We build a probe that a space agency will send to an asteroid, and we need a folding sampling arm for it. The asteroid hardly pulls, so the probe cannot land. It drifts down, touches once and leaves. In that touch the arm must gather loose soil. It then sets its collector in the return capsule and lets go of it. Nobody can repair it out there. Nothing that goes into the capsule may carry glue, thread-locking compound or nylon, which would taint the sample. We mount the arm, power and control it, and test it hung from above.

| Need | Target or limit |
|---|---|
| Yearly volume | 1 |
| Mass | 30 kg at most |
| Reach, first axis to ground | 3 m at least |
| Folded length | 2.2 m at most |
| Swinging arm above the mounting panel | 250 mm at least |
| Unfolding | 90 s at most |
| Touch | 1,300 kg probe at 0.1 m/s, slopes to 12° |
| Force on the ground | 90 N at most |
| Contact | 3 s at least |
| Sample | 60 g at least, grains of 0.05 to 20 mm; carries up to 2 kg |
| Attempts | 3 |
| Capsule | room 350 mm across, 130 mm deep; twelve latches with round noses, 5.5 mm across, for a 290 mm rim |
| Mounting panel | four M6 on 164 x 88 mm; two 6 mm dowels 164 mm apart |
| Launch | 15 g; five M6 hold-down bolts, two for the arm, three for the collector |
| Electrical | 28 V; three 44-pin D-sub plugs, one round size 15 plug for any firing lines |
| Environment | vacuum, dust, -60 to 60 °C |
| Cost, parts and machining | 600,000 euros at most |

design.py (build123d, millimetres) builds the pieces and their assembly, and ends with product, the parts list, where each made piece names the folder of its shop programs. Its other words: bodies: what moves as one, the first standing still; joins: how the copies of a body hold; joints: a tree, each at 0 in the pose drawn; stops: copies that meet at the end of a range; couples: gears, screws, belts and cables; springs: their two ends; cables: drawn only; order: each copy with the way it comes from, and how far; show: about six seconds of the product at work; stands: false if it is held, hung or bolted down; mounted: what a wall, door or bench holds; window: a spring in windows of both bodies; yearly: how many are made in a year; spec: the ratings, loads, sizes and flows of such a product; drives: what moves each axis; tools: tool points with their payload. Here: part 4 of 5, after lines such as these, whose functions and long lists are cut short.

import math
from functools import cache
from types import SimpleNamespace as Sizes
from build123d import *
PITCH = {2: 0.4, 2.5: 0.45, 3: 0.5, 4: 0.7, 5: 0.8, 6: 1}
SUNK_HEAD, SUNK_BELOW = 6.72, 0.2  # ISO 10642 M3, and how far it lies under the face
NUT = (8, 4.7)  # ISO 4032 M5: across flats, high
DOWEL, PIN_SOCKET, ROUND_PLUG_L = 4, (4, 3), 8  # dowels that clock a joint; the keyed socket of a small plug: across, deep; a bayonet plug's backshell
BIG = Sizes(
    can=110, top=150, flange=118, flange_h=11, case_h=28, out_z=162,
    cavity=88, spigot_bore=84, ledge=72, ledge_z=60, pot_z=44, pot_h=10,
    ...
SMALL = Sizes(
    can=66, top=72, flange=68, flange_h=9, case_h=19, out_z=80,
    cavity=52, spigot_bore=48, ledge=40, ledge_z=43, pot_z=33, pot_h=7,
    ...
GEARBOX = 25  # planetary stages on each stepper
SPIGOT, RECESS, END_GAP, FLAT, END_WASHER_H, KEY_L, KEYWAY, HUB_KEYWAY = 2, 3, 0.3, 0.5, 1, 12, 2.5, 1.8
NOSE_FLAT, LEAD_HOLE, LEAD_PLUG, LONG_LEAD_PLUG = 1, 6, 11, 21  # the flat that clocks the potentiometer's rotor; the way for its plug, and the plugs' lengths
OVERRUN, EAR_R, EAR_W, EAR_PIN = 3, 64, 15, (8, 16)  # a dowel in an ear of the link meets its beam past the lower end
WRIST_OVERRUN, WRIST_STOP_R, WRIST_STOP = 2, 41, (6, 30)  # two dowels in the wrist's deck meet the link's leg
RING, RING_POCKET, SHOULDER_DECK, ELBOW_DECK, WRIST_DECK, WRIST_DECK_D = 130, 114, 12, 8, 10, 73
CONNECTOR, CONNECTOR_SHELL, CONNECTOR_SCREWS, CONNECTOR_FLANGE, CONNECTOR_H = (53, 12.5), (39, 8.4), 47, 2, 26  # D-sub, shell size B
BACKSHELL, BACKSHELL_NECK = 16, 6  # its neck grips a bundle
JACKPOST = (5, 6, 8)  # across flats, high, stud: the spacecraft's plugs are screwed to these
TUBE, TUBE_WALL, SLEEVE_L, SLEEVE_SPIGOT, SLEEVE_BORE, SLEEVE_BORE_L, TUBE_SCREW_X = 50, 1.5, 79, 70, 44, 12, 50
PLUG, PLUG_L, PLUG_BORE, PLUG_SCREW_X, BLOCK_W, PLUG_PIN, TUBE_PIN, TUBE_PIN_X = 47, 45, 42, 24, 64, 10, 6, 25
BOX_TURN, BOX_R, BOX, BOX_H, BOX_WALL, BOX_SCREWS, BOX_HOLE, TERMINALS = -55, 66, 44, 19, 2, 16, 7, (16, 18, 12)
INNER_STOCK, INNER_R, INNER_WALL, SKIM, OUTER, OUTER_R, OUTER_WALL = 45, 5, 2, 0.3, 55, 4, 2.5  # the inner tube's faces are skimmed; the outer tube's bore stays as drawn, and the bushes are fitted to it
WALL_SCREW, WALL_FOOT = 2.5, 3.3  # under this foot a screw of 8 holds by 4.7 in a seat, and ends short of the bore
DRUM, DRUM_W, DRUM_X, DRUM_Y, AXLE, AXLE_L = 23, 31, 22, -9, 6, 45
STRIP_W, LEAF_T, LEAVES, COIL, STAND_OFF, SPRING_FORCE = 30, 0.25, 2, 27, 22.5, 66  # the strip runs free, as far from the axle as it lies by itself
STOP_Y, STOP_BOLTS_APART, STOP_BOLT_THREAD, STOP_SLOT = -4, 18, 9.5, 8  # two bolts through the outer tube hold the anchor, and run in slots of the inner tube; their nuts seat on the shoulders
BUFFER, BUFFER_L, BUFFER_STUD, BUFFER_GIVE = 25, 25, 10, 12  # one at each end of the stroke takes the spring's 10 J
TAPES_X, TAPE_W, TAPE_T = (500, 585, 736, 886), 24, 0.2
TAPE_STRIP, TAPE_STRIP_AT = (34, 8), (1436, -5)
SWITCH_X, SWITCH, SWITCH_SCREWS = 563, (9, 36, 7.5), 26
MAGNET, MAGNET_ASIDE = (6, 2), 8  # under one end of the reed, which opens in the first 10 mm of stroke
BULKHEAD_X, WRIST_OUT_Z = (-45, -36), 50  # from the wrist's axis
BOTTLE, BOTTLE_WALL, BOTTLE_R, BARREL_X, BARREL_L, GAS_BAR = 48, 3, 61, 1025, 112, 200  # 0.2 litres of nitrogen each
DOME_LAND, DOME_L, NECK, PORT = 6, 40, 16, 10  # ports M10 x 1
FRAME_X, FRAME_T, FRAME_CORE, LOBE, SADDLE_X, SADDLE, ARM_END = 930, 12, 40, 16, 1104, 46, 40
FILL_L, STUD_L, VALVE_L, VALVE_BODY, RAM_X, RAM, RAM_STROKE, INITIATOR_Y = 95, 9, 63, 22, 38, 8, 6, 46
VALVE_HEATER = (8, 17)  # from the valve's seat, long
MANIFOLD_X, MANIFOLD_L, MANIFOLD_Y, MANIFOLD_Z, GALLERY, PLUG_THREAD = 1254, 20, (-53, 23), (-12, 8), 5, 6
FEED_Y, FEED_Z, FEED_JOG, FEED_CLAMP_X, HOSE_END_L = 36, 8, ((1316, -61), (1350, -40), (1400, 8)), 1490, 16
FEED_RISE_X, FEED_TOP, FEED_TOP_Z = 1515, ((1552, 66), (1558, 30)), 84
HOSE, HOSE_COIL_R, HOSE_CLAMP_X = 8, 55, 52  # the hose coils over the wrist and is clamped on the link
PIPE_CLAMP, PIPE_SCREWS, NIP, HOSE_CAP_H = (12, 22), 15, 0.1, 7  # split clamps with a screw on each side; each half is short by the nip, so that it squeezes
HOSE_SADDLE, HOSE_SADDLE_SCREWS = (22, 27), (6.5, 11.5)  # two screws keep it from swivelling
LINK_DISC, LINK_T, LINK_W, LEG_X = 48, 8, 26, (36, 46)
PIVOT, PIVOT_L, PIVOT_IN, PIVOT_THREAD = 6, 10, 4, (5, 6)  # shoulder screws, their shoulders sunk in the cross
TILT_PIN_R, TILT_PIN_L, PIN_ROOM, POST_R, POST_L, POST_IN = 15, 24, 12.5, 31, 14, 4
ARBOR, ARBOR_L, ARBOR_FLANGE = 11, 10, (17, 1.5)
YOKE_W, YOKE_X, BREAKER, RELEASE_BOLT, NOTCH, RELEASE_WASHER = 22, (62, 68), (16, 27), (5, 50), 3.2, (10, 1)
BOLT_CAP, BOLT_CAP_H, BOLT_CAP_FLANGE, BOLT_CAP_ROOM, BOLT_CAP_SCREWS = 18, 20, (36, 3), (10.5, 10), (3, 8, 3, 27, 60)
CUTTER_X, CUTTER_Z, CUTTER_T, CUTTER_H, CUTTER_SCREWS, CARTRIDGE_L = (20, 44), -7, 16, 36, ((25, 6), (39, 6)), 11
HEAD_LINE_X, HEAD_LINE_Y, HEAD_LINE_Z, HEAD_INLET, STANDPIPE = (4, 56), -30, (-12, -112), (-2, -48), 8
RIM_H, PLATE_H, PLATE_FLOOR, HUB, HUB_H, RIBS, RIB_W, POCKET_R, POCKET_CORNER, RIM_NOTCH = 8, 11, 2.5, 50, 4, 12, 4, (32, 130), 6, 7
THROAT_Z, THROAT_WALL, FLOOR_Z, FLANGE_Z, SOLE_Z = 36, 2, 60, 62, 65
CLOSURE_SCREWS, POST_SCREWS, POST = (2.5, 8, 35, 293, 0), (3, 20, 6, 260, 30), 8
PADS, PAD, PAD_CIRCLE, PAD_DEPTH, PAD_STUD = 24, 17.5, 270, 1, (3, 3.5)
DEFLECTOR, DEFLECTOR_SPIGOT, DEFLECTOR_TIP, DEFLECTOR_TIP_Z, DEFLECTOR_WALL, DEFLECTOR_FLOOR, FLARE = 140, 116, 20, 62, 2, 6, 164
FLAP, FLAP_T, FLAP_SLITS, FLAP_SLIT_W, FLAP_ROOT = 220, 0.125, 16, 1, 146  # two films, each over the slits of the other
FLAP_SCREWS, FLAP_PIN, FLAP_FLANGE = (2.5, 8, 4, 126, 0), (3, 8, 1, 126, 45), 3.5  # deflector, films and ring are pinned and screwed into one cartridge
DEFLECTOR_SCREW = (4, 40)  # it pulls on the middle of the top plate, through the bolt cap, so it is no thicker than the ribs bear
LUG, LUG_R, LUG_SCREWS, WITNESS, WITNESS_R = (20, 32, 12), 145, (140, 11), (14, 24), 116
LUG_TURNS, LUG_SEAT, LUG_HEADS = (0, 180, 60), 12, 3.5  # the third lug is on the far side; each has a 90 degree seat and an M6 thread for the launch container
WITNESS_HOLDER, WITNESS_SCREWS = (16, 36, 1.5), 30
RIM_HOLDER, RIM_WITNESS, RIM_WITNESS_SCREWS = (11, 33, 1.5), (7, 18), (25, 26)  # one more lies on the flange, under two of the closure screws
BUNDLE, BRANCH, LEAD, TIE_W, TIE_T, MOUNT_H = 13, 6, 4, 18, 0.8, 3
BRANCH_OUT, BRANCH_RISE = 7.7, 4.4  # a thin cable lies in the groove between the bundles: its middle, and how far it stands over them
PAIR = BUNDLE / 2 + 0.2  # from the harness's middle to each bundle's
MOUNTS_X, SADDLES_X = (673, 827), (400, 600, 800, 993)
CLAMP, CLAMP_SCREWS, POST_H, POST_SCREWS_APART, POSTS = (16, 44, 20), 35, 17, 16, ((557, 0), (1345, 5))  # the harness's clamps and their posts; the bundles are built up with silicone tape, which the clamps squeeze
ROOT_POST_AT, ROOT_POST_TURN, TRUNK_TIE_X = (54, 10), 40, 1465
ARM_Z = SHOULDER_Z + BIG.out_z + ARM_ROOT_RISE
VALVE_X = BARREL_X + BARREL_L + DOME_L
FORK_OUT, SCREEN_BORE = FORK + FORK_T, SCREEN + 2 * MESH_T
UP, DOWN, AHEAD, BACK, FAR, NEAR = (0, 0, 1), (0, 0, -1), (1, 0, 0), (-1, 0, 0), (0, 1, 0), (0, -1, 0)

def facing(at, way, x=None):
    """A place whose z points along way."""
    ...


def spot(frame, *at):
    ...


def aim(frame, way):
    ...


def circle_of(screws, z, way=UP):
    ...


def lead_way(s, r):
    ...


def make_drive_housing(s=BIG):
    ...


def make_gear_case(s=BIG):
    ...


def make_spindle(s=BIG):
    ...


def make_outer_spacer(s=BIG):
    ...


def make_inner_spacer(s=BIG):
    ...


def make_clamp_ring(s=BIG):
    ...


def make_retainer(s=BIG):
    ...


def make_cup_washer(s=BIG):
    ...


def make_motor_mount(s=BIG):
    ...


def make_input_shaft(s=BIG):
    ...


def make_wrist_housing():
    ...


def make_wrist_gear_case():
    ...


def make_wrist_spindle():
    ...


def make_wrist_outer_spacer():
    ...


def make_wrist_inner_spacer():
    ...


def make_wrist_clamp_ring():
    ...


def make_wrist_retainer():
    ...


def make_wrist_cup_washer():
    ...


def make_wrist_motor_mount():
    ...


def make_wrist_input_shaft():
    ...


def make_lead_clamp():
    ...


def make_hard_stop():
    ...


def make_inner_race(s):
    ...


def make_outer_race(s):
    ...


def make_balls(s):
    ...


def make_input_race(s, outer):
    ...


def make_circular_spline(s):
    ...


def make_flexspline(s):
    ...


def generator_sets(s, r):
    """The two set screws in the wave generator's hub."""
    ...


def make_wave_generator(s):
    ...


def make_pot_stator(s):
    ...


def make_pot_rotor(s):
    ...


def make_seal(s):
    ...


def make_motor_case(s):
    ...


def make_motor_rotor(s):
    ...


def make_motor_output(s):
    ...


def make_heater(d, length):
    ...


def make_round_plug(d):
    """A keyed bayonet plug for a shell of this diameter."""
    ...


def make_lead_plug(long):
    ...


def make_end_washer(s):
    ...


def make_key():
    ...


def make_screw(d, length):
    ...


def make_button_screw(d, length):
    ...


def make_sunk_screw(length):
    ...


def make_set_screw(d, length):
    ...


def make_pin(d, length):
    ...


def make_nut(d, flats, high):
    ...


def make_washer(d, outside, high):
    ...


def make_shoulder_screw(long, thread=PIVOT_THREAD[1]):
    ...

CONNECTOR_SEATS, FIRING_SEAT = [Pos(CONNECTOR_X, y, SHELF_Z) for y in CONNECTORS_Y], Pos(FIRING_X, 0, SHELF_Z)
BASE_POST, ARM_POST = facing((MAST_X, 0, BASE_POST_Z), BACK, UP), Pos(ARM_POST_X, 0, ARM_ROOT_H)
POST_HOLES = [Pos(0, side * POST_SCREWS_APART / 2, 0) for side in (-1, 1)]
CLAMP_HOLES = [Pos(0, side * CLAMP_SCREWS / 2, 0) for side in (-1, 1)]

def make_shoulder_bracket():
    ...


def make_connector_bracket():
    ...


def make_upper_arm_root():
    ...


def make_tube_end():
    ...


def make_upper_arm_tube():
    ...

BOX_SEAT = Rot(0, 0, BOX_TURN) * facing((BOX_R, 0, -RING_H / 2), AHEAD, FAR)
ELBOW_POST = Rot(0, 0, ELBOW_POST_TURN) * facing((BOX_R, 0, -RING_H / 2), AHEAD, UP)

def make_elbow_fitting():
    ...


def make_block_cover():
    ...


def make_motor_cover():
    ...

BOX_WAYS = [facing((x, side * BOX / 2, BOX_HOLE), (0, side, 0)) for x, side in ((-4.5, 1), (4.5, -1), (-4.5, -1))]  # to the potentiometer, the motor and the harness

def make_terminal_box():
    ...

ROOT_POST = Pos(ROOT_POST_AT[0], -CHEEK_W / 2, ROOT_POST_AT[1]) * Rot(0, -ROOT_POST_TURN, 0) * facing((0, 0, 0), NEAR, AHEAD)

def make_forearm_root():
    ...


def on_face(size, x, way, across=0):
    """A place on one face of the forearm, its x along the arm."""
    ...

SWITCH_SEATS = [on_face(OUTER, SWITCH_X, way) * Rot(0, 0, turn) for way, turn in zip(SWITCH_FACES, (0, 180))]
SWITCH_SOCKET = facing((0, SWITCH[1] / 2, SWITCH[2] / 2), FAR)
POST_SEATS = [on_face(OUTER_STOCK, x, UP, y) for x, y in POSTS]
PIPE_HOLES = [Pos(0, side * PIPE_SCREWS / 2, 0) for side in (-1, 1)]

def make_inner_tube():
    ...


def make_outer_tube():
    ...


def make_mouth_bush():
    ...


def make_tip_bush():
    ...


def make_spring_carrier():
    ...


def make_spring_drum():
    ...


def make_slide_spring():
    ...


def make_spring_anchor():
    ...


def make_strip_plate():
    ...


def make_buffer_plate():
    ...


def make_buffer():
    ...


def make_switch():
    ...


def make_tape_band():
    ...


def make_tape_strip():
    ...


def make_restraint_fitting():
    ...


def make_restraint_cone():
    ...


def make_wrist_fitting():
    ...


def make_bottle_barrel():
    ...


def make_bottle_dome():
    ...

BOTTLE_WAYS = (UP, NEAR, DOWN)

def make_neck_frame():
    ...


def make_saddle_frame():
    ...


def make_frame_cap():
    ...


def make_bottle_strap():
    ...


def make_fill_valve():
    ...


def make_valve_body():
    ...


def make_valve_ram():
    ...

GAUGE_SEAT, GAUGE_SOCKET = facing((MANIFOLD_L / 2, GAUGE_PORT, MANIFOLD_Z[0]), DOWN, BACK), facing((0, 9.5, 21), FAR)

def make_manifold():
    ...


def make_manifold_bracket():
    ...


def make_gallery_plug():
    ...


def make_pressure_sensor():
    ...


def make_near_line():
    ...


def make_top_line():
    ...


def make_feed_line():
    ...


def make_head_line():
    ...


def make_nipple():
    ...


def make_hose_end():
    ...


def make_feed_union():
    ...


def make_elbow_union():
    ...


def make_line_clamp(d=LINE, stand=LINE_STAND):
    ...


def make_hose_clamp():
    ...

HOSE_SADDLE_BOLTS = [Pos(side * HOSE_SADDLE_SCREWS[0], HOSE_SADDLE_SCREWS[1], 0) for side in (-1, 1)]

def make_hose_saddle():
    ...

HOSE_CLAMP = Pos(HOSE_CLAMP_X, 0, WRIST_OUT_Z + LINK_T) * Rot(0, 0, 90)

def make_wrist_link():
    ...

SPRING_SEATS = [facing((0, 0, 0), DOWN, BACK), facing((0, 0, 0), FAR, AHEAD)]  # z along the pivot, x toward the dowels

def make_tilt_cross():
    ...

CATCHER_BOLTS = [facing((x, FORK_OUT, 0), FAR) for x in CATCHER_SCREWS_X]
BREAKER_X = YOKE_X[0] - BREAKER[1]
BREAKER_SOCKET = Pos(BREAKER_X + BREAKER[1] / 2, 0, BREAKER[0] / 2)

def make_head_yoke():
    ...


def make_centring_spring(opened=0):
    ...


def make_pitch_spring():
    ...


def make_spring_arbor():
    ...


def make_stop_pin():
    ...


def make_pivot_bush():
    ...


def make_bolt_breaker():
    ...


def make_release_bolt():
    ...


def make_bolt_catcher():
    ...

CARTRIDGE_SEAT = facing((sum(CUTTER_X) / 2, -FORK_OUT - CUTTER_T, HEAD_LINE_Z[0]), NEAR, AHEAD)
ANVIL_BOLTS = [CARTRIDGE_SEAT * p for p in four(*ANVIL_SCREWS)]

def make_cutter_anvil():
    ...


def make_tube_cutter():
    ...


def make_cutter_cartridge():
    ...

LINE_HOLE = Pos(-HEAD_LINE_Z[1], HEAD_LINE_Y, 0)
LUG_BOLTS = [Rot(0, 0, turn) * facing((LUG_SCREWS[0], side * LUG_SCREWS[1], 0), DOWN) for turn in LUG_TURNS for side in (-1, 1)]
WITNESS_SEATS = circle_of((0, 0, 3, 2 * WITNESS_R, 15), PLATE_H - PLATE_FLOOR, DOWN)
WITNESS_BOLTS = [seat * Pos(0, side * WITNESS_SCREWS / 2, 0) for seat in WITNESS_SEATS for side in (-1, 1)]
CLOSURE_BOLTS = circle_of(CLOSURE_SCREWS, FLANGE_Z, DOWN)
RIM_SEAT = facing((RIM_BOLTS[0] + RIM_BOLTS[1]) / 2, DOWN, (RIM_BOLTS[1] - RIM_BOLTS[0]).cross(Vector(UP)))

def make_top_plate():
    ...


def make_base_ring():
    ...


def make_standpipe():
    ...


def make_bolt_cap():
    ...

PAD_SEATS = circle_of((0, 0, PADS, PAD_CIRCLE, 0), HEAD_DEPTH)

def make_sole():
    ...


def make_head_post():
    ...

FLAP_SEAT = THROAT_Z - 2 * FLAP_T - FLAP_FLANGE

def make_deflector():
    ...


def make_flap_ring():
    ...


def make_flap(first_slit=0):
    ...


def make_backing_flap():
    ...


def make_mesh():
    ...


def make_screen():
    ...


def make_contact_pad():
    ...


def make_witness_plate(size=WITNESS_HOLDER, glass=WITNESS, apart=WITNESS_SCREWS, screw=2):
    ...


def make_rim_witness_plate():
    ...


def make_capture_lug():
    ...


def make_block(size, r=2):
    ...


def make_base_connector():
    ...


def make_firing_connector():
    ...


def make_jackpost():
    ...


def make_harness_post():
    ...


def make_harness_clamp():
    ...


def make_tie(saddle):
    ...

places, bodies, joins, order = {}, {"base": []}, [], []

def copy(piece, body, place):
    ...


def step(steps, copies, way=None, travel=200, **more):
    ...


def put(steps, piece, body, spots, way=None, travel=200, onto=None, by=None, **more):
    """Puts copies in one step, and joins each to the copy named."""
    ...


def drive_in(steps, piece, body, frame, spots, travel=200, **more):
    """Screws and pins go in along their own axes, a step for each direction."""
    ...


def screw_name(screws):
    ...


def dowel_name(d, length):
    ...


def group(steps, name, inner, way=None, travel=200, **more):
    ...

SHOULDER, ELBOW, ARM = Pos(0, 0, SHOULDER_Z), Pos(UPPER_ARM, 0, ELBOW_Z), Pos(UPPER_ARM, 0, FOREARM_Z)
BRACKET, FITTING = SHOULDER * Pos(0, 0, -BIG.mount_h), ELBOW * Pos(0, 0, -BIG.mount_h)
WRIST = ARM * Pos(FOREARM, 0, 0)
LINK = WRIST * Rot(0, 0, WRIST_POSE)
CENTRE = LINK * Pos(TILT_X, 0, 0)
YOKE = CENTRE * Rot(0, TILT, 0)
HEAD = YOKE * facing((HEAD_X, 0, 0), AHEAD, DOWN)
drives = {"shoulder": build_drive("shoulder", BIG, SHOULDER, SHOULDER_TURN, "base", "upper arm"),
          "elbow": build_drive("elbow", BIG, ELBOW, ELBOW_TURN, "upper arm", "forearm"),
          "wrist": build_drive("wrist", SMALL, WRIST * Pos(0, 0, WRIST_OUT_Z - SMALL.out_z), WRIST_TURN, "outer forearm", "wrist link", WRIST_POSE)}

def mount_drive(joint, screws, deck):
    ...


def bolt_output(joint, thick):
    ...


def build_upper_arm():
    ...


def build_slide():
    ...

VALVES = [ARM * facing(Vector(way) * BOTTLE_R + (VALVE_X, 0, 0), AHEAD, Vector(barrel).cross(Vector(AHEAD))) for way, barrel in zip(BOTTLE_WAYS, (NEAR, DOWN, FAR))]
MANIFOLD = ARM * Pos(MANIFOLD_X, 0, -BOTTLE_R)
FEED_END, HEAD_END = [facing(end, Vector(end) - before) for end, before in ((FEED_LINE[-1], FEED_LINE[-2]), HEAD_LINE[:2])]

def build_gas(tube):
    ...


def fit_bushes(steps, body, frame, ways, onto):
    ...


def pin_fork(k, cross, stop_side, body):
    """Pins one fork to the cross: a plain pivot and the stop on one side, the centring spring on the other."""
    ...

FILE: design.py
def build_wrist():
    mount_drive("wrist", SMALL.deck_screws, WRIST_DECK)
    link = put(order, "Wrist link", "wrist link", LINK, UP)
    bolt_output("wrist", LINK_T)
    fit_bushes(order, "wrist link", CENTRE, (UP, DOWN), link)
    post, post_at = dowel_name(DOWEL, POST_L), Pos(POST_R, 0, FORK_OUT - POST_IN)
    drive_in(order, post, "wrist link", CENTRE * SPRING_SEATS[0], [post_at], onto=link, by="press")
    cross = put(order, "Tilt cross", "cross", CENTRE, aim(CENTRE, AHEAD))
    pin_fork(0, cross, UP, "wrist link")
    put(order, "Hose saddle", "wrist link", LINK * HOSE_CLAMP, UP)
    drive_in(order, "Screw M2.5x8", "wrist link", LINK * HOSE_CLAMP * Pos(0, 0, WALL_FOOT), HOSE_SADDLE_BOLTS)

    steps, wall, lid, valve, fork, catch, feed, body, ground, behind = [], [], [], [], [], [], [], "head", aim(HEAD, UP), aim(HEAD, DOWN)
    base = put(steps, "Base ring", body, HEAD)
    pipe = put(steps, "Standpipe", body, HEAD * LINE_HOLE, behind, onto=base, by="press")
    put(steps, "Head post", body, [HEAD * p for p in circle_of(POST_SCREWS, 0)], behind)
    drive_in(steps, "Sunk screw M3x12", body, HEAD, circle_of(POST_SCREWS, SOLE_Z - SUNK_BELOW))
    put(steps, "Sole", body, HEAD, ground)
    drive_in(steps, "Rim witness plate", body, HEAD, [RIM_SEAT])
    drive_in(steps, screw_name(CLOSURE_SCREWS), body, HEAD, [p * Pos(0, 0, RIM_HOLDER[2] * (k in RIM_WITNESS_SCREWS)) for k, p in enumerate(CLOSURE_BOLTS)])
    put(steps, "Contact pad", body, [HEAD * p * Pos(0, 0, -PAD_DEPTH) for p in PAD_SEATS], ground)
    put(wall, "Mesh", body, HEAD, behind, onto=put(wall, "Screen", body, HEAD), by="weld")  # spot welds along both edges
    group(steps, "screen", wall, behind)
    put(lid, "Top plate", body, HEAD)
    put(lid, "Capture lug", body, [HEAD * Rot(0, 0, turn) * facing((LUG_R, 0, 0), DOWN, AHEAD) for turn in LUG_TURNS], behind)
    drive_in(lid, "Screw M3x14", body, HEAD, [p * Pos(0, 0, LUG[2] - LUG_HEADS) for p in LUG_BOLTS])
    drive_in(lid, "Witness plate", body, HEAD, WITNESS_SEATS)
    drive_in(lid, "Screw M2x4", body, HEAD, [p * Pos(0, 0, WITNESS_HOLDER[2]) for p in WITNESS_BOLTS])

    yoke = put(fork, "Head yoke", body, YOKE)
    fit_bushes(fork, body, YOKE, (FAR, NEAR), yoke)
    drive_in(fork, post, body, YOKE * SPRING_SEATS[1], [post_at], onto=yoke, by="press")
    put(catch, "Bolt catcher", body, YOKE)
    breaker = put(catch, "Bolt breaker", body, YOKE, ground)
    put(catch, "Nut M5", body, YOKE * facing((BREAKER_X, 0, 0), BACK, UP), aim(YOKE, UP))
    drive_in(catch, "Lead plug", body, YOKE, [BREAKER_SOCKET], onto=breaker, by="press")
    group(fork, "catcher", catch, aim(YOKE, UP))
    drive_in(fork, "Screw M3x10", body, YOKE, CATCHER_BOLTS)
    group(lid, "yoke", fork, behind)
    put(lid, "Washer M5", body, HEAD * Pos(0, 0, PLATE_H), ground)
    drive_in(lid, "Release bolt", body, HEAD, [Pos(0, 0, PLATE_H + RELEASE_WASHER[1])])
    put(lid, "Bolt cap", body, HEAD * Pos(0, 0, PLATE_H), ground)
    drive_in(lid, screw_name(BOLT_CAP_SCREWS), body, HEAD, circle_of(BOLT_CAP_SCREWS, PLATE_H + BOLT_CAP_FLANGE[1]))

    # The flap cartridge is built on the bench. To reach the release bolt, six screws and one union part the head, and the cartridge comes off whole
    deflector = put(valve, "Deflector", body, HEAD)
    drive_in(valve, dowel_name(*FLAP_PIN[:2]), body, HEAD, circle_of(FLAP_PIN, FLAP_SEAT + FLAP_PIN[1], DOWN), onto=deflector, by="press")
    for k, film in enumerate(("Flap", "Backing flap")):
        put(valve, film, body, HEAD * Pos(0, 0, THROAT_Z - (k + 1) * FLAP_T), behind)
    put(valve, "Flap ring", body, HEAD, behind)
    drive_in(valve, screw_name(FLAP_SCREWS), body, HEAD, circle_of(FLAP_SCREWS, FLAP_SEAT, DOWN))
    group(lid, "flap cartridge", valve, ground)
    drive_in(lid, screw_name(DEFLECTOR_SCREW), body, HEAD, [Pos(0, 0, DEFLECTOR_TIP_Z)])
    group(steps, "lid", lid, behind)
    drive_in(steps, screw_name(POST_SCREWS), body, HEAD, circle_of(POST_SCREWS, 0, DOWN))

    line = put(feed, "Head line", body, YOKE)
    drive_in(feed, "Hose end", body, YOKE, [HEAD_END], onto=line, by="crimp")
    joins.append([put(feed, "Elbow union", body, YOKE * Pos(HEAD_LINE_X[1], HEAD_LINE_Y, HEAD_LINE_Z[1]), aim(YOKE, DOWN), onto=line, by="crimp"), pipe, "crimp"])
    put(feed, "Cutter anvil", body, YOKE, aim(YOKE, FAR))
    step(feed, [copy("Tube cutter", body, YOKE), copy("Cutter cartridge", body, YOKE * CARTRIDGE_SEAT)], aim(YOKE, NEAR))
    drive_in(feed, "Screw M4x14", body, YOKE, ANVIL_BOLTS)
    group(steps, "head line", feed, behind)
    drive_in(steps, "Screw M3x20", body, YOKE, [facing((x, -FORK_OUT - CUTTER_T, z), NEAR) for x, z in CUTTER_SCREWS])
    group(order, "head", steps, ground)
    pin_fork(1, cross, NEAR, body)


build_upper_arm()
OUTER_TUBE = build_slide()
build_gas(OUTER_TUBE)
build_wrist()


# ================================================================ harness and hose
def route(*stations):
    """Places along a harness from (body, point, side[, direction]): x along it, y from one bundle to the other."""
    points, frames = [Vector(s[1]) for s in stations], []
    for k, (body, _, side, *given) in enumerate(stations):
        way = Vector(given[0]) if given else (points[k] - points[k - 1]).normalized() + (points[k + 1] - points[k]).normalized()
        frames.append((body, facing(points[k], way.cross(Vector(side)), way.normalized())))
    return frames


def strand(frames, across, above=0):
    return [[body, spot(f, 0, across, above), aim(f, AHEAD)] for body, f in frames]


def via(body, frame, at, way):
    return [body, spot(frame, *at), aim(frame, Vector(way).normalized())]


def cable(d, through, finish="#c2560e plastic"):
    return {"d": d, "finish": finish, "through": through}


def coil(body, x, turn, r):
    """A station of the turn that the harness takes round the inner tube."""
    y, z = math.sin(math.radians(turn)), math.cos(math.radians(turn))
    return body, spot(ARM, x, r * y, r * z), (0, z, -y)


def clamped(body, clamp):
    """The stations at both faces of a clamp."""
    return [(body, spot(clamp, end * CLAMP[0] / 2, 0, BUNDLE / 2), aim(clamp, FAR), aim(clamp, AHEAD)) for end in (-1, 1)]


def hose_coil(turn, inward=0):
    """A station of the hose's coil over the wrist, so many degrees before its clamp. The coil opens and closes as the wrist turns."""
    share = turn / HOSE_TURNS
    r, z = HOSE_CLAMP_X + (HOSE_COIL_R - HOSE_CLAMP_X) * min(1, 4 * share) - inward, HOSE_CLAMP_Z + (FEED_TOP_Z - HOSE_CLAMP_Z) * min(1, 1.4 * share)
    return via("wrist link" if share < 0.5 else OUT, LINK * Rot(0, 0, -turn), (r, 0, z), FAR)


AXIS, OUT = Pos(0, 0, ARM_Z), "outer forearm"
UNDER_TUBE, OVER_TUBE = -(TUBE / 2 + MOUNT_H + BUNDLE / 2 + PAIR), OUTER / 2 + MOUNT_H + BUNDLE / 2
HARNESS_POSTS = [("base", BRACKET * BASE_POST), ("upper arm", SHOULDER * Pos(0, 0, BIG.out_z) * ARM_POST), ("upper arm", FITTING * ELBOW_POST), ("forearm", ARM * ROOT_POST), *[(OUT, ARM * p) for p in POST_SEATS]]
BASE_CLAMP, ARM_CLAMP, ELBOW_CLAMP, ROOT_CLAMP, SLIDE_CLAMP, GAS_CLAMP = [seat * Pos(0, 0, POST_H) for _, seat in HARNESS_POSTS]  # one at each end of every loop that flexes
TRUNK_TIE = ARM * on_face(2 * OVER_TUBE, TRUNK_TIE_X, NEAR)
HOSE_CLAMP_Z, HOSE_TURNS = WRIST_OUT_Z + LINK_T + HOSE, 590

SHOULDER_RUN = route(  # an arch over the shoulder's axis, which bends and twists as the arm swings
    *clamped("base", BASE_CLAMP), ("base", spot(AXIS, -112, 0, 15), FAR, UP), ("base", spot(AXIS, -35, 0, 92), FAR, AHEAD), *clamped("upper arm", ARM_CLAMP))
SADDLES = route(*[("upper arm", spot(AXIS, x, 0, UNDER_TUBE), UP, AHEAD) for x in SADDLES_X])
ARM_RUN = SHOULDER_RUN + route(("upper arm", spot(AXIS, 270, -46, 0), FAR, (1, 0, -0.45))) + SADDLES
ELBOW_RUN = route(
    ("upper arm", spot(AXIS, SADDLES_X[-1], 0, UNDER_TUBE), UP, AHEAD), ("upper arm", spot(AXIS, 1226, -30, -46), UP), ("upper arm", spot(AXIS, 1421, -62, -60), UP, (1, -0.2, -0.05)),
    ("upper arm", spot(AXIS, 1512, -88, 5), BACK, (0.15, -0.05, 1)), *clamped("upper arm", ELBOW_CLAMP),
    ("upper arm", spot(AXIS, 1598, -188, 168), (-0.8, -0.6, 0), UP), ("forearm", spot(AXIS, 1537, -98, 237), (-1, -1.3, 0.3), (-0.2, 1, 0.4)),  # this bow is the slack for the folded elbow
    *clamped("forearm", ROOT_CLAMP))[1:]
SLIDE_RUN = route(clamped("forearm", ROOT_CLAMP)[1], coil("forearm", 118, -30, 62), coil("forearm", 184, 22, 53), coil("forearm", 262, 105, 49),
                  coil(OUT, 346, 185, 52), coil(OUT, 416, 265, 48), coil(OUT, 472, 330, 53), clamped(OUT, SLIDE_CLAMP)[0])
TOP_RUN = route(*clamped(OUT, SLIDE_CLAMP), *[(OUT, spot(ARM, x, 0, OVER_TUBE), FAR, AHEAD) for x in MOUNTS_X],
                (OUT, spot(ARM, 945, 52, 56), (0, 1, -1), (1, 0.08, 0.03)), (OUT, spot(ARM, 1110, 52, 58), (0, 1, -1), AHEAD), (OUT, spot(ARM, 1250, 42, 64), (0, 1, -0.4), (1, -0.08, -0.05)), *clamped(OUT, GAS_CLAMP))
base_plug = lambda seat, x=0, y=0: [via("base", BRACKET * seat, (x, y, z), UP) for z in (CONNECTOR_H - BACKSHELL_NECK, CONNECTOR_H)]
terminal = lambda k: [via("upper arm", FITTING * BOX_SEAT * BOX_WAYS[k], (0, 0, z), DOWN) for z in (0, (TERMINALS[1] - BOX) / 2)]
motor_end = lambda d, way: [d.fixed, tuple(Vector(spot(d.on, 0, 0, d.sizes.motor_z - d.sizes.motor_l - 5)) + Vector(*way[:2]).normalized() * (d.sizes.motor / 4)), tuple(Vector(way).normalized())]
plug_end = lambda body, socket, long=LEAD_PLUG: via(body, socket, (0, 0, long), UP)
pot_end = lambda d: plug_end(d.fixed, d.on * lead_way(d.sizes, d.sizes.cavity / 2), LONG_LEAD_PLUG if d.sizes is BIG else LEAD_PLUG)
backward = lambda through: [[body, at, tuple(-Vector(way))] for body, at, way in through[::-1]]
heater = lambda k, side: via(OUT, ARM * Pos(Vector(BOTTLE_WAYS[k]) * BOTTLE_R + Vector(side) * (PORT / 2)), (VALVE_X + sum(VALVE_HEATER) - 8, 0, 0), -Vector(side))
breakout = lambda clamp, k, way: via(OUT, clamp, (-CLAMP[0], k * PAIR, BUNDLE / 2 + (not k) * BRANCH_OUT), way)  # where a lead leaves bundle A (-1), B (1) or the firing cable (0), before a clamp
INITIATORS = [*[(OUT, valve * facing((0, INITIATOR_Y, RAM_X), NEAR)) for valve in VALVES], ("head", YOKE * CARTRIDGE_SEAT * facing((0, 0, CARTRIDGE_L), DOWN))]
initiator = lambda k: via(*INITIATORS[k], (0, 0, -ROUND_PLUG_L), UP)
into_trunk = lambda k: [via(OUT, GAS_CLAMP, (CLAMP[0] / 2, k * PAIR, BUNDLE / 2), AHEAD), via(OUT, ARM, (1405, -26, 38), (1, -0.6, -0.65))]  # from the end of bundle A (-1) or B (1) to where they join
tied = lambda y, z=0: [via(OUT, TRUNK_TIE, (end * TIE_W / 2, y, z), AHEAD) for end in (-1, 1)]


def build_harness(tube):
    for x in TAPES_X:
        put(order, "Tape band", OUT, ARM * Pos(x, 0, 0), onto=tube, by="glue", in_place="wound")
    put(order, "Tape strip", OUT, ARM * on_face(OUTER, TAPE_STRIP_AT[0], NEAR, TAPE_STRIP_AT[1]), NEAR, onto=tube, by="glue")
    for body, seat in HARNESS_POSTS:
        put(order, "Harness post", body, seat, aim(seat, UP))
        drive_in(order, "Screw M2.5x8", body, seat * Pos(0, 0, WALL_FOOT), POST_HOLES)
    for body, seat in HARNESS_POSTS:
        put(order, "Harness clamp", body, seat * Pos(0, 0, POST_H), aim(seat, UP))
        drive_in(order, "Screw M3x25", body, seat * Pos(0, 0, POST_H + CLAMP[2]), CLAMP_HOLES)
    cap = LINK * HOSE_CLAMP * Pos(0, 0, HOSE + HOSE_CAP_H - 2 * NIP)
    put(order, "Hose clamp", "wrist link", cap * facing((0, 0, 0), DOWN, AHEAD), UP)
    drive_in(order, "Screw M2.5x12", "wrist link", cap, PIPE_HOLES)
    put(order, "Saddle tie", "upper arm", [f for _, f in SADDLES], DOWN, onto="Upper arm tube-1", by="glue")
    drive_in(order, "Flat tie", OUT, Pos(), [f for _, f in TOP_RUN[2:4]] + [TRUNK_TIE], onto=tube, by="glue")
    for k, valve in enumerate(VALVES):
        put(order, "Valve heater", OUT, valve * Pos(0, 0, VALVE_HEATER[0]), onto=f"Firing valve body-{k + 1}", by="glue", in_place="wound")
    for (body, place), onto in zip(INITIATORS, (*[f"Firing valve body-{k + 1}" for k in range(len(VALVES))], "Cutter cartridge-1")):  # plugged last; until then each initiator wears a shorting cap
        put(order, "Initiator plug", body, place, aim(place, DOWN), onto=onto, by="press")


build_harness(OUTER_TUBE)

# Supply: 28 V from the spacecraft, whose fuses, drivers and firing circuits lie behind the base connectors
# Bundles A and B, the branch and the firing cable each have a base connector of their own, and run unbroken from there to the plugs of their devices
#   motor rail 28 V, 3 x 0.5 A: a main and a backup driver for each stepper. Shoulder: its own lead. Elbow: the branch and the terminal box. Wrist: bundles A (main) and B (backup), then the trunk
#   heater rail 28 V, 3 x 0.15 A, and a platinum sensor on each motor: in the motor's lead; 3 x 0.04 A and a sensor on each valve: a lead each out of bundle A, over the manifold
#   sensor rail 5 V, 20 mA: three potentiometers, two contact switches and the pressure sensor, each by its own lead and plug
#   firing rail 28 V, 5 A for 30 ms: three valves and the tube cutter; 28 V, 1 A for the bolt breaker. Shielded pairs in the firing cable, which carries nothing else; its connector is the only
#   round one, and holds a shorting plug, which fits no other, until the arm is armed
cables = [
    *[cable(BUNDLE, base_plug(seat) + strand(ARM_RUN + ELBOW_RUN, side * PAIR)) for seat, side in zip(CONNECTOR_SEATS, (1, -1))],  # bundles A and B
    *[cable(BUNDLE, strand(SLIDE_RUN, side * PAIR), "#dccfc2 plastic") for side in (1, -1)],  # sleeved, with the slide's slack
    *[cable(BUNDLE, strand(TOP_RUN, side * PAIR)) for side in (1, -1)],
    *[cable(BUNDLE + 1, [via(body, f, (end * TIE_W / 2, side * PAIR, 0), AHEAD) for end in (-1, 1)], "white plastic") for body, f in ELBOW_RUN[:3] + SLIDE_RUN[-2:-1] for side in (1, -1)],  # their tape wraps
    cable(BRANCH, base_plug(CONNECTOR_SEATS[2], 3.3) + strand(ARM_RUN + ELBOW_RUN[:2], 0, -BRANCH_OUT) + [via("upper arm", AXIS, (1525, -66, -48), (1, 0, 0.5))] + terminal(2)),
    cable(LEAD, [pot_end(drives["elbow"])] + terminal(0)),
    cable(LEAD, [motor_end(drives["elbow"], (-1, -0.7, -0.9)), via("upper arm", AXIS, (1486, -25, -85), (0, -0.2, 1)), via("upper arm", AXIS, (1530, -56, -25), (1, -0.2, 0.5))] + terminal(1)),
    cable(LEAD, [pot_end(drives["shoulder"]), via("base", BRACKET, (-62, -88, 48), (-1, 0, -0.2)), via("base", BRACKET, (-112, -42, 22), (-0.4, 1, -0.7))] + backward(base_plug(CONNECTOR_SEATS[2], -1.5, -3.8))),
    cable(LEAD, [motor_end(drives["shoulder"], NEAR), via("base", BRACKET, (-35, -80, -145), (-1, -0.3, 1)), via("base", BRACKET, (-112, -68, -35), (-0.3, 0.1, 1)), via("base", BRACKET, (-122, -44, 4), FAR)]
          + backward(base_plug(CONNECTOR_SEATS[2], -4.2, -0.5))),
    cable(3, [plug_end(OUT, ARM * SWITCH_SEATS[0] * SWITCH_SOCKET), via(OUT, ARM, (545, -33, 46), (-1, 0, 0.6))] + backward([breakout(SLIDE_CLAMP, -1, (-1, -1, 0.6))])),
    cable(3, [plug_end(OUT, ARM * SWITCH_SEATS[1] * SWITCH_SOCKET), via(OUT, ARM, (SWITCH_X, 42, -15), UP), via(OUT, ARM, (550, 32, 48), (-1, -0.4, 0.8))] + backward([breakout(SLIDE_CLAMP, 1, (-1, 1, 0.6))])),
    cable(LEAD, [breakout(GAS_CLAMP, 1, (-1, 1, 0)), via(OUT, ARM, (1312, 62, -20), (-0.3, 0, -1))] + backward([plug_end(OUT, MANIFOLD * GAUGE_SEAT * GAUGE_SOCKET)])),
    cable(3, [breakout(GAS_CLAMP, -1, (-1, -0.4, 1)), via(OUT, ARM, (1270, -22, 80), BACK), via(OUT, ARM, (1200, -24, 84), (-1, 0.2, -0.2)), heater(0, NEAR)]),
    cable(3, [breakout(GAS_CLAMP, -1, (-0.7, -1, 0)), via(OUT, ARM, (1290, -72, 22), (-1, -0.2, -0.1)), via(OUT, ARM, (1215, -66, 30), (-1, 0.1, -0.1)), heater(1, UP)]),
    cable(3, [breakout(GAS_CLAMP, -1, (-0.3, -1, -0.1)), via(OUT, ARM, (1320, -84, 5), (-0.7, -0.3, -0.7)), via(OUT, ARM, (1262, -98, -30), (-1, 0, -0.3)), via(OUT, ARM, (1203, -70, -52), (-0.5, 1, -0.3)), heater(2, NEAR)]),
    cable(BUNDLE - 2, into_trunk(-1) + tied(PAIR)[:1]),  # the wrist's trunk
    cable(LEAD, into_trunk(1)),  # the wrist's backup winding
    cable(BUNDLE, tied(PAIR) + [via(OUT, TRUNK_TIE, (35, PAIR, 0), AHEAD)], "white plastic"),  # its sleeved end
    cable(LEAD, [via(OUT, TRUNK_TIE, (35, PAIR - 3, 0), AHEAD), via(OUT, WRIST, (-62, -44, -25), (0.7, 0, -1)), via(OUT, WRIST, (-31, -24, -85), (0.2, 0.3, -1))] + backward([motor_end(drives["wrist"], (-1, -0.7, 0))])),
    cable(3, [via(OUT, TRUNK_TIE, (35, PAIR + 2, 0), AHEAD), via(OUT, WRIST, (-55, -38, 7), AHEAD)] + backward([pot_end(drives["wrist"])])),
    # the firing cable, and its leads
    cable(BRANCH, base_plug(FIRING_SEAT) + strand(ARM_RUN + ELBOW_RUN, 0, BRANCH_OUT)),
    cable(BRANCH, strand(SLIDE_RUN, 0, BRANCH_OUT), "#dccfc2 plastic"), cable(BRANCH, strand(TOP_RUN, 0, BRANCH_OUT)),
    cable(LEAD + 1, [breakout(GAS_CLAMP, 0, (-1, -0.1, 0.8)), via(OUT, ARM, (1268, -42, 98), (-1, -0.7, -0.05)), via(OUT, ARM, (1230, -84, 76), (-0.7, -0.1, -0.6)), initiator(0)]),
    cable(LEAD + 1, [breakout(GAS_CLAMP, 0, (-1, -1, 0.5)), via(OUT, ARM, (1300, -62, 58), (-1, -0.5, -0.6)), via(OUT, ARM, (1250, -86, -46), (-0.5, 0, -1)), via(OUT, ARM, (1226, -73, -79), (-1, 0.9, 0)), initiator(1)]),
    cable(LEAD + 1, [breakout(GAS_CLAMP, 0, (-1, 1, 0.3)), via(OUT, ARM, (1290, 70, 10), (-0.7, 0.2, -1)), via(OUT, ARM, (1232, 80, -50), (-1, -0.1, -0.6)), initiator(2)]),
    cable(LEAD, [via(OUT, GAS_CLAMP, (CLAMP[0] / 2, 0, BUNDLE / 2 + BRANCH_OUT), AHEAD), via(OUT, ARM, (1408, -34, 42), (1, -0.6, -0.8))] + tied(PAIR, BRANCH_OUT + 1)
          + [via(OUT, WRIST, (-70, -48, 45), (1, -0.1, 0.8))] + [hose_coil(turn, HOSE - 2) for turn in range(480, 60, -60)]),  # laced to the hose's coil
    cable(3, [hose_coil(120, HOSE - 2), via("wrist link", LINK, (35, -58, 50), (1, -0.6, -0.8)), via("head", YOKE, (22, -74, 4), (0.5, 0, -0.8)), initiator(3)]),
    cable(3, [hose_coil(120, HOSE - 2), via("wrist link", LINK, (45, -42, 76), (1, 0.1, 0)), via("head", YOKE, (38, -8, 58), (0.8, 0.3, -0.4))] + backward([plug_end("head", YOKE * BREAKER_SOCKET)])),
    cable(HOSE, [plug_end(OUT, ARM * FEED_END, HOSE_END_L), *[hose_coil(turn) for turn in range(540, 60, -75)],
                 *[via("wrist link", LINK * HOSE_CLAMP, (end * HOSE_SADDLE[0] / 2, 0, HOSE), AHEAD) for end in (-1, 1)], via("wrist link", LINK, (66, 66, 10), (0.1, 0, -1))]
          + backward([plug_end("head", YOKE * HEAD_END, HOSE_END_L)]), "stainless steel"),
]


def copies(piece, shape):
    return [place * shape for place in places[piece]]


if __name__ == "__main__":
    assembly = Compound(children=[
        *copies("Drive housing", make_drive_housing()),  # Drive housing
        *copies("Spindle", make_spindle()),  # Spindle
        *copies("Bearing inner ring", make_inner_race(BIG)),  # Bearing inner ring
        *copies("Bearing outer ring", make_outer_race(BIG)),  # Bearing outer ring
        *copies("Bearing balls", make_balls(BIG)),  # Bearing balls
        *copies("Inner spacer", make_inner_spacer()),  # Inner spacer
        *copies("Outer spacer", make_outer_spacer()),  # Outer spacer
        *copies("Clamp ring", make_clamp_ring()),  # Clamp ring
        *copies("Dowel 4x12", make_pin(4, 12)),  # Dowel 4x12
        *copies("Retainer", make_retainer()),  # Retainer
        *copies("Seal", make_seal(BIG)),  # Seal
        *copies("Potentiometer stator", make_pot_stator(BIG)),  # Potentiometer stator
        *copies("Potentiometer rotor", make_pot_rotor(BIG)),  # Potentiometer rotor
        *copies("Gear case", make_gear_case()),  # Gear case
        *copies("Flexspline", make_flexspline(BIG)),  # Flexspline
        *copies("Cup washer", make_cup_washer()),  # Cup washer
        *copies("Circular spline", make_circular_spline(BIG)),  # Circular spline
        *copies("Motor case", make_motor_case(BIG)),  # Motor case
        *copies("Motor rotor", make_motor_rotor(BIG)),  # Motor rotor
        *copies("Motor output", make_motor_output(BIG)),  # Motor output
        *copies("Input shaft", make_input_shaft()),  # Input shaft
        *copies("Motor mount", make_motor_mount()),  # Motor mount

        *copies("Input bearing inner ring", make_input_race(BIG, False)),  # Input bearing inner ring
        *copies("Input bearing outer ring", make_input_race(BIG, True)),  # Input bearing outer ring
        *copies("Key", make_key()),  # Key
        *copies("Wave generator", make_wave_generator(BIG)),  # Wave generator
        *copies("End washer", make_end_washer(BIG)),  # End washer
        *copies("Motor heater", make_heater(BIG.motor, BIG.motor_l / 8)),  # Motor heater
        *copies("Motor plug", make_round_plug(BIG.motor / 2)),  # Motor plug
        *copies("Hard stop", make_hard_stop()),  # Hard stop
        *copies("Lead clamp", make_lead_clamp()),  # Lead clamp
        *copies("Long lead plug", make_lead_plug(LONG_LEAD_PLUG)),  # Long lead plug
        *copies("Lead plug", make_lead_plug(LEAD_PLUG)),  # Lead plug
        *copies("Wrist housing", make_wrist_housing()),  # Wrist housing
        *copies("Wrist spindle", make_wrist_spindle()),  # Wrist spindle
        *copies("Wrist bearing inner ring", make_inner_race(SMALL)),  # Wrist bearing inner ring
        *copies("Wrist bearing outer ring", make_outer_race(SMALL)),  # Wrist bearing outer ring
        *copies("Wrist bearing balls", make_balls(SMALL)),  # Wrist bearing balls
        *copies("Wrist inner spacer", make_wrist_inner_spacer()),  # Wrist inner spacer
        *copies("Wrist outer spacer", make_wrist_outer_spacer()),  # Wrist outer spacer
        *copies("Wrist clamp ring", make_wrist_clamp_ring()),  # Wrist clamp ring
        *copies("Dowel 3x9", make_pin(3, 9)),  # Dowel 3x9
        *copies("Dowel 3x8", make_pin(3, 8)),  # Dowel 3x8
        *copies("Wrist retainer", make_wrist_retainer()),  # Wrist retainer
        *copies("Wrist seal", make_seal(SMALL)),  # Wrist seal
        *copies("Wrist potentiometer stator", make_pot_stator(SMALL)),  # Wrist potentiometer stator
        *copies("Wrist potentiometer rotor", make_pot_rotor(SMALL)),  # Wrist potentiometer rotor
        *copies("Wrist gear case", make_wrist_gear_case()),  # Wrist gear case
        *copies("Wrist flexspline", make_flexspline(SMALL)),  # Wrist flexspline
        *copies("Wrist cup washer", make_wrist_cup_washer()),  # Wrist cup washer
        *copies("Wrist circular spline", make_circular_spline(SMALL)),  # Wrist circular spline
        *copies("Wrist motor case", make_motor_case(SMALL)),  # Wrist motor case
        *copies("Wrist motor rotor", make_motor_rotor(SMALL)),  # Wrist motor rotor
        *copies("Wrist motor output", make_motor_output(SMALL)),  # Wrist motor output
        *copies("Wrist input shaft", make_wrist_input_shaft()),  # Wrist input shaft
        *copies("Wrist motor mount", make_wrist_motor_mount()),  # Wrist motor mount
        *copies("Wrist input bearing inner ring", make_input_race(SMALL, False)),  # Wrist input bearing inner ring
        *copies("Wrist input bearing outer ring", make_input_race(SMALL, True)),  # Wrist input bearing outer ring
        *copies("Wrist wave generator", make_wave_generator(SMALL)),  # Wrist wave generator
        *copies("Wrist end washer", make_end_washer(SMALL)),  # Wrist end washer
        *copies("Wrist motor heater", make_heater(SMALL.motor, SMALL.motor_l / 8)),  # Wrist motor heater
        *copies("Wrist motor plug", make_round_plug(SMALL.motor / 2)),  # Wrist motor plug
        *copies("Shoulder bracket", make_shoulder_bracket()),  # Shoulder bracket
        *copies("Connector bracket", make_connector_bracket()),  # Connector bracket
        *copies("Base connector", make_base_connector()),  # Base connector
        *copies("Firing connector", make_firing_connector()),  # Firing connector
        *copies("Jackpost", make_jackpost()),  # Jackpost
        *copies("Upper arm tube", make_upper_arm_tube()),  # Upper arm tube
        *copies("Tube end", make_tube_end()),  # Tube end
        *copies("Upper arm root", make_upper_arm_root()),  # Upper arm root
        *copies("Elbow fitting", make_elbow_fitting()),  # Elbow fitting
        *copies("Block cover", make_block_cover()),  # Block cover
        *copies("Dowel 4x6", make_pin(DOWEL, TUBE_PIN)),  # Dowel 4x6
        *copies("Dowel 4x10", make_pin(DOWEL, PLUG_PIN)),  # Dowel 4x10
        *copies("Dowel 8x16", make_pin(*EAR_PIN)),  # Dowel 8x16
        *copies("Motor cover", make_motor_cover()),  # Motor cover
        *copies("Terminal module", make_block(TERMINALS)),  # Terminal module
        *copies("Terminal box", make_terminal_box()),  # Terminal box
        *copies("Inner tube", make_inner_tube()),  # Inner tube
        *copies("Magnet", make_pin(*MAGNET)),  # Magnet
        *copies("Spring carrier", make_spring_carrier()),  # Spring carrier
        *copies("Tip bush", make_tip_bush()),  # Tip bush
        *copies("Mouth bush", make_mouth_bush()),  # Mouth bush
        *copies("Spring drum", make_spring_drum()),  # Spring drum
        *copies("Slide spring", make_slide_spring()),  # Slide spring
        *copies("Drum axle", make_pin(AXLE, AXLE_L)),  # Drum axle
        *copies("Spring anchor", make_spring_anchor()),  # Spring anchor
        *copies("Strip plate", make_strip_plate()),  # Strip plate
        *copies("Buffer plate", make_buffer_plate()),  # Buffer plate
        *copies("Buffer", make_buffer()),  # Buffer
        *copies("Stop bolt", make_shoulder_screw(OUTER, STOP_BOLT_THREAD)),  # Stop bolt
        *copies("Forearm root", make_forearm_root()),  # Forearm root
        *copies("Outer tube", make_outer_tube()),  # Outer tube
        *copies("Contact switch", make_switch()),  # Contact switch
        *copies("Neck frame", make_neck_frame()),  # Neck frame
        *copies("Bottle barrel", make_bottle_barrel()),  # Bottle barrel
        *copies("Bottle dome", make_bottle_dome()),  # Bottle dome
        *copies("Fill valve", make_fill_valve()),  # Fill valve
        *copies("Firing valve body", make_valve_body()),  # Firing valve body
        *copies("Firing valve ram", make_valve_ram()),  # Firing valve ram
        *copies("Bulkhead nut", make_nut(PORT, 16, 5)),  # Bulkhead nut
        *copies("Saddle frame", make_saddle_frame()),  # Saddle frame
        *copies("Bottle strap", make_bottle_strap()),  # Bottle strap
        *copies("Nipple", make_nipple()),  # Nipple
        *copies("Manifold", make_manifold()),  # Manifold
        *copies("Manifold bracket", make_manifold_bracket()),  # Manifold bracket
        *copies("Feed union", make_feed_union()),  # Feed union
        *copies("Near line", make_near_line()),  # Near line
        *copies("Top line", make_top_line()),  # Top line
        *copies("Frame cap", make_frame_cap()),  # Frame cap
        *copies("Feed line", make_feed_line()),  # Feed line
        *copies("Line clamp", make_line_clamp()),  # Line clamp
        *copies("Hose end", make_hose_end()),  # Hose end
        *copies("Gallery plug", make_gallery_plug()),  # Gallery plug
        *copies("Pressure sensor", make_pressure_sensor()),  # Pressure sensor
        *copies("Restraint fitting", make_restraint_fitting()),  # Restraint fitting
        *copies("Restraint cone", make_restraint_cone()),  # Restraint cone
        *copies("Wrist fitting", make_wrist_fitting()),  # Wrist fitting
        *copies("Wrist stop", make_pin(*WRIST_STOP)),  # Wrist stop
        *copies("Wrist link", make_wrist_link()),  # Wrist link
        *copies("Hose clamp", make_hose_clamp()),  # Hose clamp
        *copies("Hose saddle", make_hose_saddle()),  # Hose saddle
        *copies("Pivot bush", make_pivot_bush()),  # Pivot bush
        *copies("Dowel 4x14", make_pin(DOWEL, POST_L)),  # Dowel 4x14
        *copies("Tilt cross", make_tilt_cross()),  # Tilt cross
        *copies("Pivot screw", make_shoulder_screw(PIVOT_L)),  # Pivot screw
        *copies("Stop pin", make_stop_pin()),  # Stop pin
        *copies("Dowel 4x24", make_pin(DOWEL, TILT_PIN_L)),  # Dowel 4x24
        *copies("Spring arbor", make_spring_arbor()),  # Spring arbor
        *copies("Long pivot screw", make_shoulder_screw(PIVOT_L + ARBOR_L)),  # Long pivot screw
        *copies("Base ring", make_base_ring()),  # Base ring
        *copies("Standpipe", make_standpipe()),  # Standpipe
        *copies("Head post", make_head_post()),  # Head post
        *copies("Sole", make_sole()),  # Sole
        *copies("Contact pad", make_contact_pad()),  # Contact pad
        *copies("Screen", make_screen()),  # Screen
        *copies("Mesh", make_mesh()),  # Mesh
        *copies("Flap", make_flap()),  # Flap
        *copies("Backing flap", make_backing_flap()),  # Backing flap
        *copies("Flap ring", make_flap_ring()),  # Flap ring
        *copies("Top plate", make_top_plate()),  # Top plate
        *copies("Deflector", make_deflector()),  # Deflector
        *copies("Capture lug", make_capture_lug()),  # Capture lug
        *copies("Witness plate", make_witness_plate()),  # Witness plate
        *copies("Rim witness plate", make_rim_witness_plate()),  # Rim witness plate
        *copies("Head yoke", make_head_yoke()),  # Head yoke
        *copies("Bolt breaker", make_bolt_breaker()),  # Bolt breaker
        *copies("Bolt catcher", make_bolt_catcher()),  # Bolt catcher
        *copies("Release bolt", make_release_bolt()),  # Release bolt
        *copies("Bolt cap", make_bolt_cap()),  # Bolt cap
        *copies("Head line", make_head_line()),  # Head line
        *copies("Elbow union", make_elbow_union()),  # Elbow union
        *copies("Cutter anvil", make_cutter_anvil()),  # Cutter anvil
        *copies("Tube cutter", make_tube_cutter()),  # Tube cutter
        *copies("Cutter cartridge", make_cutter_cartridge()),  # Cutter cartridge
        *copies("Centring spring", make_centring_spring()),  # Centring spring
        *copies("Pitch spring", make_pitch_spring()),  # Pitch spring
        *copies("Tape band", make_tape_band()),  # Tape band
        *copies("Tape strip", make_tape_strip()),  # Tape strip
        *copies("Harness post", make_harness_post()),  # Harness post
        *copies("Harness clamp", make_harness_clamp()),  # Harness clamp
        *copies("Initiator plug", make_round_plug(PORT)),  # Initiator plug
        *copies("Saddle tie", make_tie(saddle=True)),  # Saddle tie
        *copies("Flat tie", make_tie(saddle=False)),  # Flat tie
        *copies("Valve heater", make_heater(PORT, VALVE_HEATER[1])),  # Valve heater
        *copies("Button screw M2.5x4", make_button_screw(2.5, 4)),  # Button screw M2.5x4
        *copies("Button screw M4x6", make_button_screw(4, 6)),  # Button screw M4x6
        *copies("Button screw M4x8", make_button_screw(4, 8)),  # Button screw M4x8
        *copies("Nut M5", make_nut(5, *NUT)),  # Nut M5
        *copies("Washer M5", make_washer(5, *RELEASE_WASHER)),  # Washer M5
        *copies("Screw M2x4", make_screw(2, 4)),  # Screw M2x4
        *copies("Screw M2x5", make_screw(2, 5)),  # Screw M2x5
        *copies("Screw M2x6", make_screw(2, 6)),  # Screw M2x6
        *copies("Screw M2x10", make_screw(2, 10)),  # Screw M2x10
        *copies("Screw M2.5x8", make_screw(2.5, 8)),  # Screw M2.5x8
        *copies("Screw M2.5x10", make_screw(2.5, 10)),  # Screw M2.5x10
        *copies("Screw M2.5x12", make_screw(2.5, 12)),  # Screw M2.5x12
        *copies("Screw M2.5x16", make_screw(2.5, 16)),  # Screw M2.5x16
        *copies("Screw M2.5x20", make_screw(2.5, 20)),  # Screw M2.5x20
        *copies("Screw M3x6", make_screw(3, 6)),  # Screw M3x6
        *copies("Screw M3x8", make_screw(3, 8)),  # Screw M3x8
        *copies("Screw M3x10", make_screw(3, 10)),  # Screw M3x10
        *copies("Screw M3x12", make_screw(3, 12)),  # Screw M3x12
        *copies("Screw M3x14", make_screw(3, 14)),  # Screw M3x14
        *copies("Screw M3x16", make_screw(3, 16)),  # Screw M3x16
        *copies("Screw M3x20", make_screw(3, 20)),  # Screw M3x20
        *copies("Screw M3x25", make_screw(3, 25)),  # Screw M3x25
        *copies("Screw M3x30", make_screw(3, 30)),  # Screw M3x30
        *copies("Screw M4x10", make_screw(4, 10)),  # Screw M4x10
        *copies("Screw M4x12", make_screw(4, 12)),  # Screw M4x12
        *copies("Screw M4x14", make_screw(4, 14)),  # Screw M4x14
        *copies("Screw M4x16", make_screw(4, 16)),  # Screw M4x16
        *copies("Screw M4x20", make_screw(4, 20)),  # Screw M4x20
        *copies("Screw M5x16", make_screw(5, 16)),  # Screw M5x16
        *copies("Screw M5x20", make_screw(5, 20)),  # Screw M5x20
        *copies("Screw M5x25", make_screw(5, 25)),  # Screw M5x25
        *copies("Screw M5x40", make_screw(5, 40)),  # Screw M5x40
        *copies("Screw M4x40", make_screw(4, 40)),  # Screw M4x40
        *copies("Set screw M3x4", make_set_screw(3, 4)),  # Set screw M3x4
        *copies("Set screw M3x5", make_set_screw(3, 5)),  # Set screw M3x5
        *copies("Sunk screw M3x12", make_sunk_screw(12)),  # Sunk screw M3x12
    ])


# ================================================================ the product
ALU, HARD_ALU, TITANIUM, STEEL = "aluminium 6061-T6", "aluminium 7075-T6", "titanium grade 2", "stainless steel 304"
BRIGHT, OLIVE, GREY, DARK, AMBER = "aluminium", "#77725f anodised aluminium", "#96928d anodised aluminium", "#45423f anodised aluminium", "#c9700f plastic"
MADE = [
    (ALU, OLIVE, "Gear case, Retainer, Lead clamp, Restraint fitting"),
    (HARD_ALU, OLIVE, "Hard stop"),
    (ALU, DARK, "Elbow fitting, Block cover, Motor cover, Upper arm root, Shoulder bracket, Connector bracket, Capture lug"),
    (ALU, GREY, "Inner tube, Top plate, Base ring, Sole"),
    (ALU, BRIGHT, "Clamp ring, Motor mount, Wrist gear case, Wrist retainer, Wrist clamp ring, Wrist motor mount, Outer tube, Spring carrier, Spring anchor, Wrist fitting, "
                  "Neck frame, Saddle frame, Frame cap, Manifold bracket, Line clamp, Hose saddle, Hose clamp, Harness post, Harness clamp, Head post, Deflector, Flap ring"),
    (HARD_ALU, BRIGHT, "Forearm root, Wrist link, Head yoke, Tilt cross, Spring arbor, Bolt catcher, Bolt cap"),
    (TITANIUM, "#77725f titanium", "Drive housing, Tube end"),
    (TITANIUM, "titanium", "Spindle, Outer spacer, Inner spacer, Wrist housing, Wrist spindle, Wrist outer spacer, Wrist inner spacer, Upper arm tube, Input shaft, Wrist input shaft"),
    ("titanium grade 5 (Ti-6Al-4V)", "polished titanium", "Bottle barrel, Bottle dome"),
    (STEEL, "stainless steel", "Cup washer, Wrist cup washer, Strip plate, Restraint cone, Bottle strap, Manifold, Nipple, Near line, Top line, Feed line, Head line, Standpipe, Screen"),
    ("stainless spring steel 301", "stainless steel", "Centring spring, Pitch spring"),
    ("acetal (POM)", "#c9ae8a plastic", "Mouth bush, Tip bush, Spring drum"),
    ("acetal (POM)", AMBER, "Terminal box"),
    ("PET", "clear", "Flap, Backing flap")]
pieces = {name: {"folder": name.lower().replace(" ", "_"), "material": material, "finish": finish} for material, finish, names in MADE for name in names.split(", ")}
for name in ("Flap", "Backing flap", "Bottle strap"):
    pieces[name]["flexible"] = True
STANDARDS = {"Screw": "ISO4762", "Button screw": "ISO7380", "Sunk screw": "ISO10642", "Set screw": "ISO4026", "Dowel": "ISO2338", "Nut": "ISO4032", "Washer": "ISO7089"}
for name in places:
    kind, _, size = name.rpartition(" ")
    if kind in STANDARDS:
        pieces[name] = {"bought": f"{STANDARDS[kind]} {size}", "finish": "stainless steel"}


def buy(what, material, finish, parts, **more):
    """A bought unit: the pieces that it is drawn in, each with its grams."""
    pieces.update({name: {"bought": what, "material": material, "finish": finish, "grams": grams, **more} for name, grams in parts.items()})


def thread(male, d, pitch, start, end):
    return {"male": male, "d": d, "pitch": pitch, "from": start, "to": end}


for s, n, size, grams in ((BIG, str.capitalize, 25, (210, 84, 126, 60, 72, 18, 190, 45, 45, 45, 15)), (SMALL, "Wrist ".__add__, 14, (45, 18, 27, 13, 15, 4, 62, 14, 14, 12, 5))):
    g = iter(grams)
    parts = lambda *names: {n(name): next(g) for name in names}
    buy(f"strain wave reducer, cup component set {size}, {s.ratio} to 1, {s.rated} N m, with dowel holes", "stainless steel", "bright steel", parts("circular spline", "flexspline", "wave generator"))
    buy(f"thin section bearing {s.bore} x {s.od} x {s.width}, angular, 440C", "bearing steel", "ground steel", parts("bearing inner ring", "bearing outer ring", "bearing balls"))
    buy(f"stepper motor {s.motor} mm, 28 V 0.5 A, two windings, {s.motor_torque} N m, with planetary gearbox {GEARBOX} to 1", "stainless steel", "stainless steel", parts("motor case", "motor rotor", "motor output"))
    buy(f"hollow shaft potentiometer {s.cavity} x {s.nose}, two tracks of 10k, with socket", "aluminium", "black plastic", parts("potentiometer stator", "potentiometer rotor"))
    pieces.update({n(f"input bearing {part} ring"): {"bought": f"BEARING {6802 if s is BIG else 688}"} for part in ("inner", "outer")})
    buy(f"spring-energised PTFE seal {s.inner_abut} x {s.seal}", "PTFE", "white plastic", {n("seal"): s.seal / 25}, flexible=True)
    buy(f"film heater 28 V 4 W with platinum sensor, for a {s.motor} mm motor", "polyimide", AMBER, {n("motor heater"): 1})
    buy(f"keyed circular plug, 14 pins, {s.motor // 2} mm", "aluminium", "nickel", {n("motor plug"): s.motor / 4})
    buy(f"shaft end washer {s.end_washer} x {END_WASHER_H}, M{s.end_screw[0]}", "stainless steel", "stainless steel", {n("end washer"): s.end_washer / 16})
    pieces[n("wave generator")]["threads"] = [thread(False, s.hub_set, PITCH[s.hub_set], spot(p, 0, 0, s.shaft / 2), spot(p, 0, 0, s.hub / 2)) for p in generator_sets(s, 0)]
stud = lambda d, pitch, long: thread(True, d, pitch, (0, 0, 0), (0, 0, -long))
pieces.update({"Drum axle": {"bought": f"ISO2338 {AXLE}x{AXLE_L}"}, "Magnet": {"bought": "MAGNET %dx%d" % MAGNET}, "Bulkhead nut": {"bought": "ISO4035 M10x1", "finish": "stainless steel"}})
buy(f"parallel key DIN6885 A {BIG.key} x {BIG.key} x {KEY_L}, steel C45", "steel C45", "bright steel", {"Key": 1.4})
buy("high-density D-sub connector, 44 pins, 5 A, with backshell", "aluminium", "nickel", {"Base connector": 22})
buy("round bayonet connector MIL-DTL-38999 series I, size 15, 18 sockets, 7.5 A, with shielded backshell", "aluminium", "nickel", {"Firing connector": 30})
buy("terminal junction module, 24 pins", "PBT", "black plastic", {"Terminal module": 7})
buy("D-sub jackpost M3", "stainless steel", "stainless steel", {"Jackpost": 1.2}, threads=[stud(3, PITCH[3], JACKPOST[2]), thread(False, 3, PITCH[3], (0, 0, JACKPOST[1]), (0, 0, 1))])
buy("keyed miniature plug, 6 pins, latching", "aluminium", "nickel", {"Lead plug": 1})
buy("keyed miniature plug, 6 pins, latching, with long backshell", "aluminium", "nickel", {"Long lead plug": 1.6})
buy("shielded bayonet plug for an initiator, 2 pins", "stainless steel", "stainless steel", {"Initiator plug": 6})
buy("harness tie with a bonded saddle", "PEEK", "white plastic", {"Saddle tie": 6})
buy("harness tie with a bonded foot", "PEEK", "white plastic", {"Flat tie": 4})
buy("film heater 28 V 1 W with platinum sensor, for a 10 mm tube", "polyimide", AMBER, {"Valve heater": 0.3}, flexible=True)
buy(f"polyimide adhesive tape {TAPE_W} wide", "polyimide", AMBER, {"Tape band": 1.4}, flexible=True)
buy(f"polyimide adhesive tape {TAPE_STRIP[1]} wide", "polyimide", AMBER, {"Tape strip": 0.1}, flexible=True)
buy(f"constant force spring, {LEAVES} leaves {LEAF_T} x {STRIP_W}, {SPRING_FORCE} N, stainless 301", "stainless spring steel 301", "stainless steel", {"Slide spring": 55}, flexible=True)
BUFFER_NAME = f"silicone rubber buffer {BUFFER} x {BUFFER_L}, M6 stud"
buy(BUFFER_NAME, "stainless steel", "stainless steel", {"Buffer plate": 9.5}, threads=[stud(6, 1, BUFFER_STUD)])
buy(BUFFER_NAME, "silicone", "black rubber", {"Buffer": 13})
buy("sealed reed switch 28 V 0.25 A, with two screw holes and a socket", "PBT", "white plastic", {"Contact switch": 4})
buy("fill valve 300 bar with burst disc, M10 x 1 stud with metal seal, bulkhead type", "stainless steel 316", "stainless steel", {"Fill valve": 52},
    threads=[stud(PORT, 1, STUD_L), thread(True, PORT, 1, (0, 0, BARREL_X - DOME_L - FRAME_X - FRAME_T), (0, 0, BARREL_X - DOME_L - FRAME_X + 10))])
buy("pyrotechnic valve 300 bar, normally closed, 28 V 5 A, M10 x 1 stud with metal seal, compression union 6 mm", "stainless steel 316", "stainless steel", {"Firing valve body": 153, "Firing valve ram": 9})
pieces["Firing valve body"]["threads"] = [stud(PORT, 1, STUD_L)]
buy("screw plug M6 with metal seal", "stainless steel 316", "stainless steel", {"Gallery plug": 4}, threads=[stud(6, 1, PLUG_THREAD)])
